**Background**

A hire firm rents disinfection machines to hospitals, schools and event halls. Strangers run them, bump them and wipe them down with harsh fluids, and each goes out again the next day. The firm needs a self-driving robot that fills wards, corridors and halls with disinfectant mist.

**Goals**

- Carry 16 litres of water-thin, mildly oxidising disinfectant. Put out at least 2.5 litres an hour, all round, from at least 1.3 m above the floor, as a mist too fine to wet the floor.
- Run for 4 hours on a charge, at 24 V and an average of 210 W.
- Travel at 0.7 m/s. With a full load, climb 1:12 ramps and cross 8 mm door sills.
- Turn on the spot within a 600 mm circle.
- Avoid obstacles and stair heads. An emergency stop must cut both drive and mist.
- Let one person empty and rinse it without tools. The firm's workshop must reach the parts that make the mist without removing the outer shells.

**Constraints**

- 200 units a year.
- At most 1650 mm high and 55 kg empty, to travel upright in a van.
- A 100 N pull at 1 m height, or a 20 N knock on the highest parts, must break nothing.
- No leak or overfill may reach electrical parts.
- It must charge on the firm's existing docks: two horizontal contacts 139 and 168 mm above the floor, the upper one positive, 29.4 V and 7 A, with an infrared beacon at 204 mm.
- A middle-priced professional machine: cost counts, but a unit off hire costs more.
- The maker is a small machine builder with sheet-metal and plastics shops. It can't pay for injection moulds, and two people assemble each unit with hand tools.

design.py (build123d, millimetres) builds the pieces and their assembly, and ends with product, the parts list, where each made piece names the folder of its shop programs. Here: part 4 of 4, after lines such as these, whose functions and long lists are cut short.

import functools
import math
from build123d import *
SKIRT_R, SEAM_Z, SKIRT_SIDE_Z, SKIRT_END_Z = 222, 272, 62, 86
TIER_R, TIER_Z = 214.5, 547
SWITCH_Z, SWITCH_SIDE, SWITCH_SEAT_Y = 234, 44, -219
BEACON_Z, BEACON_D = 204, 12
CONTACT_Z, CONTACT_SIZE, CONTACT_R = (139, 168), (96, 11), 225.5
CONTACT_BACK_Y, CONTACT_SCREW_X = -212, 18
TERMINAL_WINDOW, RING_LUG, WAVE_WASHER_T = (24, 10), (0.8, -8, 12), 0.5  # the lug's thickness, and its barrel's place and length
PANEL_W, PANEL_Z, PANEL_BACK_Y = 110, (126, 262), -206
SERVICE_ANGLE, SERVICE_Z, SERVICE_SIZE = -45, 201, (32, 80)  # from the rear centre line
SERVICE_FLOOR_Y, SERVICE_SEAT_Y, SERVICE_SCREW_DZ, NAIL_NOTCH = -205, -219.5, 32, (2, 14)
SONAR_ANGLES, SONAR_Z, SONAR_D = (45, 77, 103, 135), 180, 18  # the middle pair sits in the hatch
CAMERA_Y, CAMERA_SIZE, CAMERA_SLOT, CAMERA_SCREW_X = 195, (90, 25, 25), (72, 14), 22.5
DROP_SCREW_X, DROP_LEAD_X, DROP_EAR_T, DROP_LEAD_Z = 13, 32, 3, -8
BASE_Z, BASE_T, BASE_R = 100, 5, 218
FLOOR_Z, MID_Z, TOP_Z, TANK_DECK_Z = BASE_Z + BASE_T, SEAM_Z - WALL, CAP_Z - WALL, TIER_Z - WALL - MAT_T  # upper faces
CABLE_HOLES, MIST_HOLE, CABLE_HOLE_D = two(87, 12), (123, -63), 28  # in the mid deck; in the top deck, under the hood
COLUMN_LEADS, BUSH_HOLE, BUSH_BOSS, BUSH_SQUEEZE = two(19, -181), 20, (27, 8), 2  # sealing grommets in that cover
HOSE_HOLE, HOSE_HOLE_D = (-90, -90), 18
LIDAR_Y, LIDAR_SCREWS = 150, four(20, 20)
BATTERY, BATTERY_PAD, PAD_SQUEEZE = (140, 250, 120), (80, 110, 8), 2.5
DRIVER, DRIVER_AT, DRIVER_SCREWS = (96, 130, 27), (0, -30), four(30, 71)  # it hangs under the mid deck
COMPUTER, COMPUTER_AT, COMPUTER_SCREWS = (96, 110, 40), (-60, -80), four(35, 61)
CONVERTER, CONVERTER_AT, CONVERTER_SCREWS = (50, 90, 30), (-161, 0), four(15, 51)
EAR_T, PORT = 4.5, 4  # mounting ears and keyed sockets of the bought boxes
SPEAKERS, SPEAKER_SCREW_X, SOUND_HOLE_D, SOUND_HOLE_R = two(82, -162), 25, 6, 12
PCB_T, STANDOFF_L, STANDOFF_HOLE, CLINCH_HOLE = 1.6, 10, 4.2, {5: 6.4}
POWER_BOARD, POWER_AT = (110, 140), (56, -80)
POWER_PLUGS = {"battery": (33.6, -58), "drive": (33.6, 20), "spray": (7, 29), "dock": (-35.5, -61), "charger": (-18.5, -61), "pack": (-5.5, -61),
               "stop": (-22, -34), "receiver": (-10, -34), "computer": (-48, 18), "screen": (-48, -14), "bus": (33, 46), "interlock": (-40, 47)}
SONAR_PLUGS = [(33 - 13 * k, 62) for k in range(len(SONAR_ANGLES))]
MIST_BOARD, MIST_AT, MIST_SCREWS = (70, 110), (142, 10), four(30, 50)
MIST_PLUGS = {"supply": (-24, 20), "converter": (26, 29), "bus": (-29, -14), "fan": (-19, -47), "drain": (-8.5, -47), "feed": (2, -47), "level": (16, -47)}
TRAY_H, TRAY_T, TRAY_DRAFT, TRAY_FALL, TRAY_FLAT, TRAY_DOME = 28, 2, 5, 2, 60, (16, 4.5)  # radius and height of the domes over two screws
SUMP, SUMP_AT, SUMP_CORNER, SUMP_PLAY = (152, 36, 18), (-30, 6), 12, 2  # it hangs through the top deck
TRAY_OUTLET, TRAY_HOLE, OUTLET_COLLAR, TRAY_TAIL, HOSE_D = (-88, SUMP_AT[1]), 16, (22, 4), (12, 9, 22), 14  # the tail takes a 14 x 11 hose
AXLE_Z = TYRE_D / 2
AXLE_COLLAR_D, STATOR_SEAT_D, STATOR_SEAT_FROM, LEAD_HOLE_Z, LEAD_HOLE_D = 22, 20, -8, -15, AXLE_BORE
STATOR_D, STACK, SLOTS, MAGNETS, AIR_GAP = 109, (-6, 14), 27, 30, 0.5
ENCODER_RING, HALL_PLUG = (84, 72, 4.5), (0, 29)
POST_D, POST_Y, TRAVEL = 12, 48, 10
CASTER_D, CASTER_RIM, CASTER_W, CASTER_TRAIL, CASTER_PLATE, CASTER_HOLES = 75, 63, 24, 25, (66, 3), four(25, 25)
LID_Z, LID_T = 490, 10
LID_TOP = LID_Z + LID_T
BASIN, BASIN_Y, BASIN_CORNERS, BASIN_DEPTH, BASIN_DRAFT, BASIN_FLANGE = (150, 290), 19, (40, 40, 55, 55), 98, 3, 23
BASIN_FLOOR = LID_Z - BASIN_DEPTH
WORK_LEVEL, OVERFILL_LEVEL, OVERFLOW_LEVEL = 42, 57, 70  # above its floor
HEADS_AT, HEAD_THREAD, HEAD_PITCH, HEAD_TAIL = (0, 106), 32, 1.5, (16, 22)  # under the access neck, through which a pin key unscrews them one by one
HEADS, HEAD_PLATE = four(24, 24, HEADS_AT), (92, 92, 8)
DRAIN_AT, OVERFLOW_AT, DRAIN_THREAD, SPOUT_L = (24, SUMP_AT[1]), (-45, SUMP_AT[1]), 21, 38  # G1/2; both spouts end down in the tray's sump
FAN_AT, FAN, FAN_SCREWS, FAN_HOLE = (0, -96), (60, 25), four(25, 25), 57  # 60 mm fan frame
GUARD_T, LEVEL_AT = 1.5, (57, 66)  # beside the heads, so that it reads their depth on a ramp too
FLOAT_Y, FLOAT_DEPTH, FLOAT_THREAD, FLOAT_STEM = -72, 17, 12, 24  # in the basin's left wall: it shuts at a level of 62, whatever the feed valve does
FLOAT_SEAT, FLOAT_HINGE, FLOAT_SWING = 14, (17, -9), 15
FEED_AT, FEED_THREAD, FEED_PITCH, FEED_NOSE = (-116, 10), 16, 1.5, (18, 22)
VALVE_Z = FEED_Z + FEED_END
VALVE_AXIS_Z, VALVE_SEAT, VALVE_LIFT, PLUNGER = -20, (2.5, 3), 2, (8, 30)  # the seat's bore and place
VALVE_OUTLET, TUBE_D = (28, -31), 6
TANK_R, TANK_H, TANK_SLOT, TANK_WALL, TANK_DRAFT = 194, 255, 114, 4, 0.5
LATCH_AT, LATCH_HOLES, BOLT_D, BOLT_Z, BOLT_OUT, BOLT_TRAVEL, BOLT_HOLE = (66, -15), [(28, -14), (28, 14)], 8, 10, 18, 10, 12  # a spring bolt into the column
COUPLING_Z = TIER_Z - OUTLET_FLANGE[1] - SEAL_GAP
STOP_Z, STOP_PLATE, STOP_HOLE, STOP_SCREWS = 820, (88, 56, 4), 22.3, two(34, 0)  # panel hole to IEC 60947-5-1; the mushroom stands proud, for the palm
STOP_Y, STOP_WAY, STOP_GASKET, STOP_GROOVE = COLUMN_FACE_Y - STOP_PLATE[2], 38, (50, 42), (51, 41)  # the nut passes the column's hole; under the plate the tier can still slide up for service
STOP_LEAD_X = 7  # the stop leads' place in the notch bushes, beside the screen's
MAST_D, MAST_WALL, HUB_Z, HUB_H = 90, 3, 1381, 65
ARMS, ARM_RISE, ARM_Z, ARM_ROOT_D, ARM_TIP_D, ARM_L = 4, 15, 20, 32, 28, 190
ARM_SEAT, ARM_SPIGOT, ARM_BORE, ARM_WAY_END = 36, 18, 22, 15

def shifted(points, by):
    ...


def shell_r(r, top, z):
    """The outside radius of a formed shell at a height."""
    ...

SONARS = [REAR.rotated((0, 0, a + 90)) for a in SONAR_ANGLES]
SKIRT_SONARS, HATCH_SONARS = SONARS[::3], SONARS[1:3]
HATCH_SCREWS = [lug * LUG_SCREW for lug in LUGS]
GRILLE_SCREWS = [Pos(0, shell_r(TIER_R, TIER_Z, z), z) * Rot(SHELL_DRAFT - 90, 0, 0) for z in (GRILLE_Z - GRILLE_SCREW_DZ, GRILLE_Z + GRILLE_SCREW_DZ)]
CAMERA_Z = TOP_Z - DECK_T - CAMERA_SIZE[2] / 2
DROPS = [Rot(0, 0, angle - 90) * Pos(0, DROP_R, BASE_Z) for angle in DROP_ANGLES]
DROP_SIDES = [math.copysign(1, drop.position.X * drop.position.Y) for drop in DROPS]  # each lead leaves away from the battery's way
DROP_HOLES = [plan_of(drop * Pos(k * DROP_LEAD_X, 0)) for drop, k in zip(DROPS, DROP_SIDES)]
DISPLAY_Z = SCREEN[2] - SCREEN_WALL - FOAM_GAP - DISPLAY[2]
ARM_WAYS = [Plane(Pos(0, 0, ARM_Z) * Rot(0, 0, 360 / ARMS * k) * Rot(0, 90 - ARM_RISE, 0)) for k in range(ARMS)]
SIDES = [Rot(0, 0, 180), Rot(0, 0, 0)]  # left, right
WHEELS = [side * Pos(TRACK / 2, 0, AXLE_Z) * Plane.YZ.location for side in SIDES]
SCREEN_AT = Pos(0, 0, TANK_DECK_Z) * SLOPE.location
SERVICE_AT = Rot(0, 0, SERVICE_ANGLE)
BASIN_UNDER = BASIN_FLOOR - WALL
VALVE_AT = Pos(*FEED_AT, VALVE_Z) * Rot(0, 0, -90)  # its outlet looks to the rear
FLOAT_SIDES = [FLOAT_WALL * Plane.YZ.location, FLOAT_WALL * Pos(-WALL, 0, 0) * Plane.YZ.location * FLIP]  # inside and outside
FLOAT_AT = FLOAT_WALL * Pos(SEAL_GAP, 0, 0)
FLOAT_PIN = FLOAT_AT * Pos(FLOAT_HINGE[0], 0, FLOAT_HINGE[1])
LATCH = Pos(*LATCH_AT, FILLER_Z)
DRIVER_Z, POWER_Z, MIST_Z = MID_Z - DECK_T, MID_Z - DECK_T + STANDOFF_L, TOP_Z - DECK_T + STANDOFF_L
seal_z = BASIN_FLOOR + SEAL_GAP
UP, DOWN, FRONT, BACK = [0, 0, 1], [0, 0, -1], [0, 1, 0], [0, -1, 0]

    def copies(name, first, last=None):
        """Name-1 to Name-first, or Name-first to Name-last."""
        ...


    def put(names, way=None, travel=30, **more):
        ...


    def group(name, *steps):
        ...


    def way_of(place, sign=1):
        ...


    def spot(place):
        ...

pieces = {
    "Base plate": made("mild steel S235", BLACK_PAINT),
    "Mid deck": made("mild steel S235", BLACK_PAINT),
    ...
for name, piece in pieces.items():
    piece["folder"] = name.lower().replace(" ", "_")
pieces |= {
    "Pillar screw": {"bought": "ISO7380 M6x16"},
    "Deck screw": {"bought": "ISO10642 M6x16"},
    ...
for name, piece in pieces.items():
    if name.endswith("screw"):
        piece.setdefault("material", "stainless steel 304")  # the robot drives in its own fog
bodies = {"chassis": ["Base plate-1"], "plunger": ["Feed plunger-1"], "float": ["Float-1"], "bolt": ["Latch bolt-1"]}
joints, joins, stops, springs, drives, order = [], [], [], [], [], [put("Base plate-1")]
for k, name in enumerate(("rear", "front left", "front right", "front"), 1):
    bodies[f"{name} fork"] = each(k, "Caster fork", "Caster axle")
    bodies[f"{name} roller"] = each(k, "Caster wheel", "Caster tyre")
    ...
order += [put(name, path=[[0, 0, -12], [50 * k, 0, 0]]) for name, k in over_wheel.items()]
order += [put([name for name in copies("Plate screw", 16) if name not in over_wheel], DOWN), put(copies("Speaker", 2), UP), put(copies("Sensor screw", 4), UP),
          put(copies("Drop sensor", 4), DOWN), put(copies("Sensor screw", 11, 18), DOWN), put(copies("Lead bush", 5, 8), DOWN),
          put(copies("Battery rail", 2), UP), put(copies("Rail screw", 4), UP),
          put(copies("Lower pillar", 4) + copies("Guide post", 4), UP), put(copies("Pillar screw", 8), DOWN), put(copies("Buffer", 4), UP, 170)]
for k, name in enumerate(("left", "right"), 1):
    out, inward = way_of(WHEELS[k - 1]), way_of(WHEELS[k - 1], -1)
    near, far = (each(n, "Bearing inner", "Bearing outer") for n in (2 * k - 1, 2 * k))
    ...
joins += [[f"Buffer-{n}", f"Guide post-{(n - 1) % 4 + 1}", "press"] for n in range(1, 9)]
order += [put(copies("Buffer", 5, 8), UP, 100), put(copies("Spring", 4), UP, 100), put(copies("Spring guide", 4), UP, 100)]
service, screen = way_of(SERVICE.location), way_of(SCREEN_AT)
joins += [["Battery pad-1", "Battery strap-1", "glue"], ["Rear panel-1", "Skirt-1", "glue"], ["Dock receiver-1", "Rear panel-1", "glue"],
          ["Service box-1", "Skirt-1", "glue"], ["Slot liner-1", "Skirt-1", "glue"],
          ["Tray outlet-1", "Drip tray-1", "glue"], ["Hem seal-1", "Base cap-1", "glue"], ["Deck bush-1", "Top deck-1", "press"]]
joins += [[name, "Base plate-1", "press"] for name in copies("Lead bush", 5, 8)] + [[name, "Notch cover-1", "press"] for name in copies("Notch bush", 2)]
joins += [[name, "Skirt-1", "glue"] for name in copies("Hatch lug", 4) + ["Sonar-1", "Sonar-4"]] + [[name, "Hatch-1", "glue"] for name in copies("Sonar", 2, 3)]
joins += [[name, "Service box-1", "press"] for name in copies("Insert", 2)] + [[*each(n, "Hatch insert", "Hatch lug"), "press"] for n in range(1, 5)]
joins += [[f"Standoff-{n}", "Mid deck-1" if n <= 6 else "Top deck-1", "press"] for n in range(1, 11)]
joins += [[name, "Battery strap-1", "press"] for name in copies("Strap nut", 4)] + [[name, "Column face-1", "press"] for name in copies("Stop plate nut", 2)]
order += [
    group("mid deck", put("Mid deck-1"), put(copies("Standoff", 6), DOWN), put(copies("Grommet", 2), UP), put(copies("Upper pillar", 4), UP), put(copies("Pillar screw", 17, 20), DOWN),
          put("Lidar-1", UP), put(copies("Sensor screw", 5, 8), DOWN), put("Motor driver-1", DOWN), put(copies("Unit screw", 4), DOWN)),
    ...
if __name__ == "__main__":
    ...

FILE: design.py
    # Spray unit, column, tank and mast
    joints += [{"name": "feed valve", "type": "slide", "on": "chassis", "moves": "plunger", "at": [*FEED_AT, VALVE_Z + VALVE_AXIS_Z], "axis": FRONT, "range": [0, VALVE_LIFT]},
               {"name": "float valve", "type": "hinge", "on": "chassis", "moves": "float", "at": spot(FLOAT_PIN), "axis": BACK, "range": [0, FLOAT_SWING], "holds_by": "load"},
               {"name": "tank latch", "type": "slide", "on": "chassis", "moves": "bolt", "at": spot(LATCH * Pos(0, 0, BOLT_Z)), "axis": [1, 0, 0], "range": [0, BOLT_TRAVEL],
                "holds_by": ["Latch bolt-1", "Latch body-1"]}]
    drives.append({"joint": "feed valve", "by": ["Feed valve-1", "Feed plunger-1"], "rated": 2, "peak": 2, "speed": 100, "brake": False})
    stops += [{"joint": "feed valve", "at": at, "between": ["Feed plunger-1", "Feed valve-1"]} for at in (0, VALVE_LIFT)]
    stops += [{"joint": "float valve", "at": at, "between": ["Float-1", "Float valve-1"]} for at in (0, FLOAT_SWING)]
    stops += [{"joint": "tank latch", "at": at, "between": ["Latch bolt-1", "Latch body-1"]} for at in (0, BOLT_TRAVEL)]
    into_basin, out_of_basin = map(way_of, FLOAT_SIDES)
    joins += [["Mast socket-1", "Basin lid-1", "glue"], ["Access neck-1", "Basin lid-1", "glue"], ["Mast collar-1", "Column top-1", "glue"],
              ["Feed seal-1", "Feed socket-1", "press"], ["Screen bush-1", "Screen back-1", "press"], *[[name, "Tank deck-1", "glue"] for name in copies("Foot cup", 4)],
              *[[name, "Tank-1", "weld"] for name in ["Outlet boss-1", "Filler neck-1"] + copies("Tank foot", 4)],  # spin welded
              ["Column face-1", "Column wrap-1", "weld"], ["Column top-1", "Column wrap-1", "weld"], ["Column foot-1", "Column wrap-1", "weld"],  # TIG, ground flush
              ["Tank-1", "Tier-1", "rests"], ["Strainer-1", "Filler neck-1", "rests"],
              ["Nozzle hub-1", "Mast-1", "rests"], ["Access plug-1", "Access neck-1", "rests"]]  # their O-rings grip too
    joins += [[name, "Tank-1", "crimp"] for name in copies("Rivet nut", 6)]
    joins += [[name, "Nozzle hub-1", "glue"] for name in copies("Nozzle arm", ARMS)] + [[name, "Column top-1", "press"] for name in copies("Clinch nut", 4)]
    order += [
        group("basin", put("Basin-1"), put("Basin ring-1", DOWN, 130), put(copies("Head seal", 4) + copies("Drain seal", 2), UP, 110),
              put(["Drain fitting-1", "Standpipe-1"], UP, 150), put("Drain seal-3", DOWN), put(["Drain valve-1", "Standpipe nut-1"], DOWN, 50),
              put("Head plate-1", DOWN), put(copies("Atomizer head", 4), UP, 130),
              put("Float valve seal-1", into_basin), put(["Float valve-1", "Float-1"], into_basin), put("Float valve seal-2", out_of_basin), put("Float valve nut-1", out_of_basin)),
        group("atomizer", put("Basin lid-1"), put(["Mast socket-1", "Access neck-1"], UP), put("Mast seal-1", UP),
              put(["Level switch-1", "Baffle-1", "Splash plate-1"], DOWN), put(copies("Baffle screw", 6), DOWN), put("Fan-1", UP), put("Fan guard-1", UP), put(copies("Fan screw", 4), UP, 40),
              put(copies("Lid spacer", 4), UP), put(copies("Spacer washer", 4), DOWN), put(copies("Spacer screw", 4), DOWN), put("Basin gasket-1", DOWN, 80), put("@basin", DOWN, 90),
              put(copies("Basin screw", 12), DOWN)),
        group("feed", put("Feed socket-1"), put("Feed mesh-1", UP, 40), put("Feed seal-1", UP), put("Valve seal-1", DOWN), put(["Feed valve-1", "Feed plunger-1"], DOWN)),
        group("column top", put("Column top-1"), put(copies("Clinch nut", 4), [-v for v in screen], 10)),
        group("column face", put("Column face-1"), put(copies("Stop plate nut", 2), FRONT, 10)),
        group("column", put("Column wrap-1"), put("@column face", BACK), put("@column top", UP, 100), put("Column foot-1", DOWN)),
        group("spray unit", put("Tank deck-1"), put("@column", UP), put(copies("Column screw", 4), DOWN), put(copies("Foot cup", 4), UP, 45), put("@feed", DOWN),
              put(copies("Socket screw", 4), UP), put("@atomizer", DOWN, 60), put(copies("Deck screw", 5, 8), UP)),
        put("@spray unit", UP, 200), put(copies("Deck screw", 4), UP), put("Board hood-1", path=[[0, 0, 50], [130, 0, 0]]), put(copies("Unit screw", 13, 14), UP),
        put("Deck seal-1", UP, 460), put("Tier-1", UP, 640), put(copies("Flush screw", 6), UP), put("Mast collar-1", UP),
        group("grille", put("Air grille-1"), put("Air filter-1", BACK)), put("@grille", FRONT), put(copies("Grille screw", 2), way_of(GRILLE_SCREWS[0])),
        group("plug", put("Access plug-1"), put("Plug seal-1", DOWN)), put("@plug", UP),
        group("stop button", put("Stop plate-1"), put(["Stop switch-1", "Stop button-1"], BACK, 70), put("Stop switch nut-1", FRONT, 40), put("Stop gasket-1", FRONT)),
        put("@stop button", BACK, 60), put(copies("Stop plate screw", 2), BACK),  # after the tier, which could not pass it
        put("Screen back-1", screen), put(copies("Screen screw", 4), screen), put(["Screen bush-1", "Screen gasket-1"], screen),
        group("screen", put("Screen bezel-1"), put("Glass gasket-1", [-v for v in screen]), put("Display-1", [-v for v in screen])), put("@screen", screen), put(copies("Bezel screw", 4), [-v for v in screen]),
        group("tank", put("Tank-1"), put(["Outlet boss-1"] + copies("Tank foot", 4), DOWN), put("Filler neck-1", UP), put("Thread seal-1", DOWN), put("Tank coupling-1", DOWN),
              put(copies("Rivet nut", 6), UP), put(copies("Tank handle", 2), UP), put(copies("Handle screw", 4), UP)),
        put("@tank", path=[[0, 0, 40], [0, 390, 0]]), put(["Latch body-1", "Latch bolt-1"], path=[[0, 0, 1.5], [8, 0, 0], [0, 0, 30]]), put(copies("Handle screw", 5, 6), UP),
        put("Strainer-1", UP, 90), put("Filler cap-1", UP),
        put("Mast-1", UP, 520), put("Mast screw-1", FRONT),
        group("nozzle head", put("Nozzle hub-1"), put("Hub seal-1", DOWN), *[put(f"Nozzle arm-{n}", way_of(way.location)) for n, way in enumerate(ARM_WAYS, 1)]),
        put("@nozzle head", UP, 50)]

    # The battery goes in last, through the hatch
    order += [
        group("battery", put("Battery strap-1"), put(copies("Strap nut", 4), UP, 10), put("Battery pad-1", DOWN, 130), put("Battery-1", DOWN, 130)),
        put("@battery", FRONT, 390), put(copies("Strap screw", 4), DOWN),
        group("hatch", put("Hatch-1"), *[put(f"Sonar-{n}", way_of(side.location)) for n, side in enumerate(HATCH_SONARS, 2)]), put("@hatch", FRONT, 60),
        *[put(f"Hatch screw-{n}", way_of(screw)) for n, screw in enumerate(HATCH_SCREWS, 1)]]

    # Rails
    #   24 V, 40 A: battery with its own fuse and protection > master switch > power board J1
    #   24 V, 30 A: power board F1 and stop relay K1 > J2 > motor driver; K2 and R20 charge its capacitors before K1 closes, and the controller reads DRIVE to see that K1 opens
    #   Stop button: its first contact (J6) feeds the coils of K1 and K2, so it cuts both drives and the mist; its second, on a lead of its own, is the driver's enable loop
    #   24 V, 10 A: K1 > power board F2 > J3 > mist board J1
    #   34 V, 5 A: mist board F1 and relay K1 > J2 > converter > one lead to each atomizer head
    #   12 V, 1 A: mist board U4 (15 to 42 V in) > fan, valves, relay coil and its 5 V supply U1
    #   12 V, 2 A: power board U5 > computer (J8, with the RS-485 bus), which feeds lidar, camera, drop sensors and speakers
    #   12 V, 2 A: power board U1 > display (J9), relay coils, U2
    #   5 V, 0.5 A: power board U2 > controller, sonars (J10 to J13), dock receiver (J7)
    #   29.4 V in: dock contacts (7 A) > J4 > D5 and D6, or charge socket (3 A) > J5 > D3; both through F4 and J16 to the battery's side of the master switch
    #   Charger interlock: the socket's third pole > J17; while a plug is in, live or not, the controller keeps K1 and K2 open, and the robot can't drive
    # Motors: three phase wires each, 15 A peak, and the Hall board's lead (5 V, Hall latches, encoder, thermistor) > motor driver; it brakes them, and takes its orders by CAN from the computer
    # Mist board: fan on Q2 and J3, drain valve on Q3 and J4, feed valve on Q4 and J8, level switch on J5, RS-485 bus on J6 from power board J14
    #   The feed valve opens while the lower float, averaged over some seconds, is down; the upper float or loss of power shuts it. The drain opens only on command, with the feed shut
    #   Should the feed valve hang open, the float valve behind it shuts without power, 8 under the standpipe's lip
    # Computer: lidar and depth camera by USB, display by Ethernet, both speakers from its amplifier
    #   Four drop sensors on its inputs stop the drives at an edge; over floor that the camera has not seen, and in reverse, the robot creeps at 0.15 m/s and stops in 15 mm
    # Signal plugs of the power board: each pin-out has a plug of its own. Sonars and dock receiver JST XH 3, mist bus PH 3 at both ends,
    #   computer XH 4, display XH 2, stop button VH 2 with a latch, interlock PH 2
    # Cables are drawn as one line each, without their plugs, ring lugs and ties
    RED, DARK, PALE = "#c0281e plastic", "black rubber", "grey plastic"

    def lead(d, finish, *corners, rides=None):
        """A cable in straight runs between bends of three diameters; rides: a body, and how many of the corners move with it."""
        corners = [c.position if isinstance(c, Location) else Vector(c) for c in corners]
        ways = [(b - a).normalized() for a, b in zip(corners, corners[1:])]
        through = [(0, corners[0], ways[0])]
        for k, (before, after) in enumerate(zip(ways, ways[1:]), 1):
            reach = 3.1 * d * math.tan(math.radians(before.get_angle(after)) / 2)
            through += [(k, corners[k] - before * reach, before), (k, corners[k] + after * reach, after)]
        through.append((len(ways), corners[-1], ways[-1]))
        return {"d": d, "finish": finish, "through": [[rides[0] if rides and k < rides[1] else "chassis", [round(v, 2) for v in at], [round(v, 3) for v in way]] for k, at, way in through]}

    def drop(plug, z, dx=0, dy=0, on=(POWER_AT, POWER_Z)):
        """The last two corners of a cable that comes down on a board's plug from a height."""
        (x, y), = shifted([plug], on[0])
        return [(x + dx, y + dy, z), (x + dx, y + dy, on[1] + PCB_T)]

    def mist(name, z, dx=0, dy=0):
        return drop(MIST_PLUGS[name], z, dx, dy, (MIST_AT, MIST_Z))

    def power(name, z, dx=0):
        return drop(POWER_PLUGS[name], z, dx)

    WAY_X, WAY_Y = CABLE_HOLES[1]
    DRIVER_X, DRIVER_PORT = DRIVER[0] / 2 + PORT, DRIVER_Z - 16
    PC_SIDE, PC_FRONT, PC_REAR = COMPUTER_AT[0] + COMPUTER[0] / 2 + PORT, *(COMPUTER_AT[1] + k * (COMPUTER[1] / 2 + PORT) for k in (1, -1))
    PACK_Y, SWITCH_Y, HEAD_Z, COIL_Z = BATTERY[1] / 2 + 8, SWITCH_SEAT_Y + 44, seal_z - HEAD_TAIL[1] + 4, VALVE_Z + VALVE_AXIS_Z
    OVER_RIM, OVER_LID, DRIP_X, CONVERTER_TOP = TOP_Z + TRAY_H + 14, LID_TOP + 12, BASIN[0] / 2 + 8, TOP_Z + CONVERTER[2]
    cables = [
        lead(4, RED, (57, PACK_Y, 207), (57, 150, 207), (89, 150, 207), (89, -150, 207), (-7, -156, 207), (-7, -156, SWITCH_Z), (-7, SWITCH_Y, SWITCH_Z)),
        lead(4, RED, (7, SWITCH_Y, SWITCH_Z), (7, -160, SWITCH_Z), (42, -160, 245), (42, -160, 322), *power("battery", 322, -3.6)),
        lead(4, DARK, (57, PACK_Y, 193), (57, 150, 193), (89, 150, 193), (89, -163, 193), (55, -163, 193), (55, -163, 332), *power("battery", 332, 3.6)),
        *[lead(4, finish, (DRIVER_X, WAY_Y + dy, DRIVER_PORT), (WAY_X - 2, WAY_Y + dy, DRIVER_PORT), (WAY_X - 2, WAY_Y + dy, z), *power("drive", z, dx))
          for finish, dx, dy, z in ((RED, -3.6, -8, 314), (DARK, 3.6, -3, 322))],
        lead(4, RED, (-7, SWITCH_Y, SWITCH_Z - 2), (-7, -161, SWITCH_Z - 2), (14, -165, 258), (20, -165, 280), (20, -165, 312), *power("pack", 312, 2.5)),
        # The stop button's leads come down the column: one to the driver's enable loop, one to the power board
        *[lead(3, DARK, (5 * k, STOP_Y + 36, STOP_Z), (5 * k, -152, STOP_Z), (28 * k, -152, 770), (17 * k, -165, 500), (x + STOP_LEAD_X, y, 400), (x + STOP_LEAD_X, y, low), *end)
          for k, (x, y), low, end in zip((-1, 1), COLUMN_LEADS, (332, 342), (
              [(-12, -20, 332), (WAY_X + 4, -20, 341), (WAY_X + 4, WAY_Y + 7, 325), (WAY_X + 4, WAY_Y + 7, DRIVER_PORT - 4), (DRIVER_X, WAY_Y + 7, DRIVER_PORT - 4)],
              power("stop", 338)))],
        lead(3, PALE, (0, PANEL_BACK_Y + 8, BEACON_Z), (0, -178, BEACON_Z), (29, -170, 210), (29, -170, 320), *power("receiver", 320)),
        *[lead(2.5, finish, (RING_LUG[1], CONTACT_BACK_Y + RING_LUG[2] - 5, z), (RING_LUG[1], -188, z), (x, -174, z + 12), (x, -174, top - 6), (x + 5, -150, top), *power("dock", top, dx))
          for finish, z, x, dx, top in ((RED, CONTACT_Z[1], -26, -2.5, 302), (DARK, CONTACT_Z[0], -31, 2.5, 307))],
        *[lead(2, finish, *[SERVICE_AT * Pos(x, y, SERVICE_Z + dz) for x, y in ((0, SERVICE_FLOOR_Y + 13), (0, SERVICE_FLOOR_Y + 19.3), (30, SERVICE_FLOOR_Y + 19.3))],
               (x, -170, SERVICE_Z + dz), (x, -170, top - 20), (x, -146, top), *power("charger", top, dx))
          for finish, dz, x, dx, top in ((RED, 2.5, -42, -2.5, 322), (DARK, -2.5, -38, 2.5, 326))],
        lead(1.5, PALE, *[SERVICE_AT * Pos(x, y, SERVICE_Z) for x, y in ((3.5, SERVICE_FLOOR_Y + 13), (3.5, SERVICE_FLOOR_Y + 18), (30, SERVICE_FLOOR_Y + 18))],
             (-46, -173, SERVICE_Z), (-46, -173, 310), (-46, -146, 316), (-20, -50, 316), *power("interlock", 316)),
        lead(4.5, DARK, (PC_SIDE, POWER_AT[1] + POWER_PLUGS["computer"][1], 298), *power("computer", 298)),
        lead(4, PALE, (-DRIVER_X, WAY_Y - 4, DRIVER_PORT), (8 - WAY_X, WAY_Y - 4, DRIVER_PORT), (8 - WAY_X, WAY_Y - 4, 290), (8 - WAY_X, PC_FRONT, 290)),
        lead(4, DARK, (0, LIDAR_Y - 30, MID_Z + 6), (0, 25, MID_Z + 6), (-60, 8, 285), (-60, PC_FRONT, 285)),
        lead(4, DARK, (0, CAMERA_Y - CAMERA_SIZE[1] / 2, CAMERA_Z + 3), (0, 38, CAMERA_Z + 3), (-45, 20, 298), (-45, PC_FRONT, 298)),
        *[lead(2.5, DARK, (*at, FLOOR_Z + 22), (*at, 150), (x, -161, 160), (x, -161, z), (x, PC_REAR, z)) for at, x, z in zip(SPEAKERS, (-57, -51), (292, 285))],
        # Up the column
        *[lead(4, finish, *start, (x, y, 345), (x, y, 620), (x / 5, -140, 800), SCREEN_AT * Pos(x / 5, 0, -37), SCREEN_AT * Pos(x / 5, 0, DISPLAY_Z))
          for (x, y), finish, start in zip(COLUMN_LEADS, (PALE, DARK), ([(PC_SIDE, -120, 298), (12, -120, 298), (12, -120, 332), (-19, -140, 342)], power("screen", 335)[::-1]))],
        # Spray unit
        lead(5.5, DARK, *power("spray", 334)[::-1], (*MIST_HOLE, 334), (*MIST_HOLE, 408), *mist("supply", 408)),
        lead(3, PALE, *power("bus", 300)[::-1], (115, -63, 300), (115, -63, 402), *mist("bus", 402)),
        lead(5.5, DARK, (CONVERTER_AT[0], 20, CONVERTER_TOP), (CONVERTER_AT[0], 20, 408), (-118, 25, 408), (-85, 39, 378), (68, 39, 378), (94, 39, 404), *mist("converter", 404)),
        *[lead(3, DARK, (x, 38, CONVERTER_TOP), (x, 38, OVER_RIM), (-118, y, OVER_RIM), *[(*p, HEAD_Z) for p in corners]) for x, y, corners in (
            (-149, 60, [(-85, 64), (HEADS[1][0], 62), (HEADS[1][0], HEADS[1][1] - HEAD_TAIL[0] / 2)]),
            (-157, 72, [(-85, HEADS[0][1]), (HEADS[0][0] - HEAD_TAIL[0] / 2, HEADS[0][1])]),
            (-165, 84, [(-85, HEADS_AT[1]), (HEADS[3][0], HEADS_AT[1]), (HEADS[3][0], HEADS[3][1] - HEAD_TAIL[0] / 2)]),
            (-173, 96, [(-85, 118), (-60, HEADS[2][1]), (HEADS[2][0] - HEAD_TAIL[0] / 2, HEADS[2][1])]))],
        # Leads from the lid hang down over the tray before they enter the hood
        *[lead(3, DARK, *start, (114, y, OVER_LID), (114, y, 470), (DRIP_X, y, 440), (DRIP_X, y, z - 6), (108, y, z), *mist(name, z)) for name, y, z, start in (
            ("fan", -38, 394, [(FAN[0] / 2, -74, OVER_LID), (50, -68, OVER_LID)]),
            ("feed", -28, 397, [(FEED_AT[0], FEED_AT[1] + 42, COIL_Z), (FEED_AT[0], 63, COIL_Z), (FEED_AT[0], 63, OVER_LID), (-62, 50, OVER_LID), (-62, -58, OVER_LID), (45, -58, OVER_LID)]),
            ("level", -22, 398, [(*LEVEL_AT, LID_TOP + 2), (*LEVEL_AT, OVER_LID)]))],
        lead(3, DARK, (DRAIN_AT[0] - 50, DRAIN_AT[1], HEAD_Z), (-36, DRAIN_AT[1], HEAD_Z), (-36, -30, HEAD_Z), (80, -33, 380), (96, -33, 394), (108, -33, 394), *mist("drain", 394)),
        # The feed tube joins the two valves; the sump's hose leads under the chassis
        lead(TUBE_D, "clear", VALVE_AT * Pos(VALVE_OUTLET[0] - 10, 0, VALVE_OUTLET[1]), (FEED_AT[0], FLOAT_Y, VALVE_Z + VALVE_OUTLET[1]), FLOAT_AT * Pos(10 - FLOAT_STEM, 0, 0)),
        lead(HOSE_D, "clear", (*TRAY_OUTLET, TOP_Z - SUMP[2] - OUTLET_COLLAR[1] - TRAY_TAIL[2]), (*TRAY_OUTLET, 306), (-90, WAY_Y, 284), (-90, WAY_Y, 228), (*HOSE_HOLE, 150), (*HOSE_HOLE, BASE_Z - 8))]
    for sensor, k, (x, y), corners in zip(DROPS, DROP_SIDES, DROP_HOLES, (
            [(108, 150, 250), (WAY_X, 92, 250), (WAY_X, 21.5, 255), (WAY_X, 21.5, 290), (60, 32, 290), (-40, 0, 290), (-40, -10, 283), (-40, PC_FRONT, 283)],
            [(-108, 150, 250), (-WAY_X, 92, 250), (-WAY_X, 21.5, 255), (-WAY_X, 21.5, 290), (-62, 30, 290), (-46, 2, 290), (-46, -10, 283), (-46, PC_FRONT, 283)],
            [(-60, -180, 135), (-40, -157, 135), (-40, -157, 285), (-40, PC_REAR, 285)],
            [(55, -172, 135), (-34, -157, 135), (-34, -157, 285), (-34, PC_REAR, 285)])):
        cables.append(lead(2.5, PALE, sensor * Pos(9 * k, 0, DROP_LEAD_Z), (x, y, BASE_Z + DROP_LEAD_Z), (x, y, corners[0][2]), *corners))
    for n, (side, plug) in enumerate(zip(SONARS, SONAR_PLUGS)):
        back, in_hatch = shell_r(SKIRT_R, SEAM_Z, SONAR_Z - 12) - 14, side in HATCH_SONARS
        out, bend = (side.from_local_coords((0, SONAR_Z, r)) for r in (back, back - 26))
        x, y, z = math.copysign(WAY_X - (6, 9)[in_hatch], out.X), WAY_Y + (7.5, 2.5)[in_hatch], 300 + 4 * n
        riser = Vector(math.copysign(98, x), 165) if in_hatch else bend
        slack = [(bend.X, bend.Y, 122), (riser.X, riser.Y, 122)] * in_hatch  # the hatch comes 150 away before it is unplugged
        cables.append(lead(2.5, PALE, out, bend, *slack, (riser.X, riser.Y, 255), (x, 92, 255), (x, y, 255), (x, y, z), *drop(plug, z)))
    for name, side, wheel, k in zip(("left", "right"), SIDES, WHEELS, (-1, 1)):
        for n, (y, up_by) in enumerate(((-1.2, -1.2), (1.2, -1.2), (-1.2, 1.2), (1.2, 1.2))):
            z, x, port = LEAD_HOLE_Z - up_by, 80 + up_by, DRIVER_PORT + 3 * up_by
            motor = [(y, HALL_PLUG[1] - 2, z), (y, up_by, z)] if n == 3 else [((-12, 12, -4)[n], 36, STACK[0] - 3.4), ((-3.5, 3.5, -0.5)[n], 18.5, STACK[0] - 4), (y, 11, z), (y, up_by, z)]
            loop = [(x, y, AXLE_Z + up_by), (x, y, 118), (x, y + 40 * k, 165), (x, y - 8 * k, 205), (x, 3 * y - 34 * k, 225), (x, 3 * y - 34 * k, port), (DRIVER_X, 3 * y - 34 * k, port)]
            cables.append(lead(1.9, ("yellow plastic", "blue plastic", "green plastic", PALE)[n], *[wheel * Pos(p) for p in motor], *[side * Pos(p) for p in loop],
                               rides=(f"{name} slider", len(motor) + 1)))

    def run(far, seconds, moves):
        return {"move": {"roll": far, "rear caster": -far / CASTER_D * 360 / math.pi, **moves}, "seconds": seconds}

    product = {
        "name": "Disinfection spray mobile robot",
        "yearly": 200,
        "pieces": pieces,
        "bodies": bodies,
        "joins": joins,
        "joints": joints,
        "stops": stops,
        "springs": springs,
        "drives": drives,
        "tools": [{"on": "Tank-1", "at": [0, 25, TIER_Z + TANK_H / 2], "payload_kg": 19}],
        "carries": [{"on": ["Tank-1"], "newtons": 190}],
        "rolls": {"along": FRONT, "wheels": [["left wheel", "Tyre-1"], ["right wheel", "Tyre-2"], ["front left caster", "Caster tyre-2"], ["front right caster", "Caster tyre-3"],
                                             ["front caster", "Caster tyre-4"]]},
        "cables": cables,
        "order": order,
        "show": [{"move": {"rear swivel": -90, "feed valve": VALVE_LIFT}, "seconds": 0.7},
                 run(300, 1.4, {}),
                 run(380, 0.4, {"left suspension": TRAVEL, "right suspension": TRAVEL}),
                 run(460, 0.4, {"left suspension": 0, "right suspension": 0}),
                 run(760, 1.4, {"feed valve": 0}),
                 {"move": {"roll": 640, "rear swivel": 90, "front left swivel": 180, "front right swivel": -180, "front swivel": 180}, "seconds": 1.6}],
        "spec": {"size": [452, 464, 1473], "grams": 47000,
                 "volts": 24, "watts": 210, "run_hours": 4,
                 "flows": [{"of": "water", "bar": 0.03, "in": [*FEED_AT, COUPLING_Z + 5], "out": spot(VALVE_AT * Pos(VALVE_OUTLET[0] - 12, 0, VALVE_OUTLET[1])),
                            "open": {"feed valve": VALVE_LIFT}, "shut": {"feed valve": 0}, "bore": 2},
                           {"of": "water", "bar": 0.007, "in": [*OVERFLOW_AT, BASIN_FLOOR + OVERFLOW_LEVEL - 5], "out": [*OVERFLOW_AT, BASIN_UNDER - SPOUT_L + 4], "bore": 7},
                           {"of": "air", "bar": 0.001, "in": [FAN_AT[0], FAN_AT[1], LID_Z + LID_T / 2], "out": spot(Pos(0, 0, HUB_Z) * ARM_WAYS[0].location * Pos(0, 0, ARM_SEAT + ARM_L - 5)), "bore": 20}]},
    }
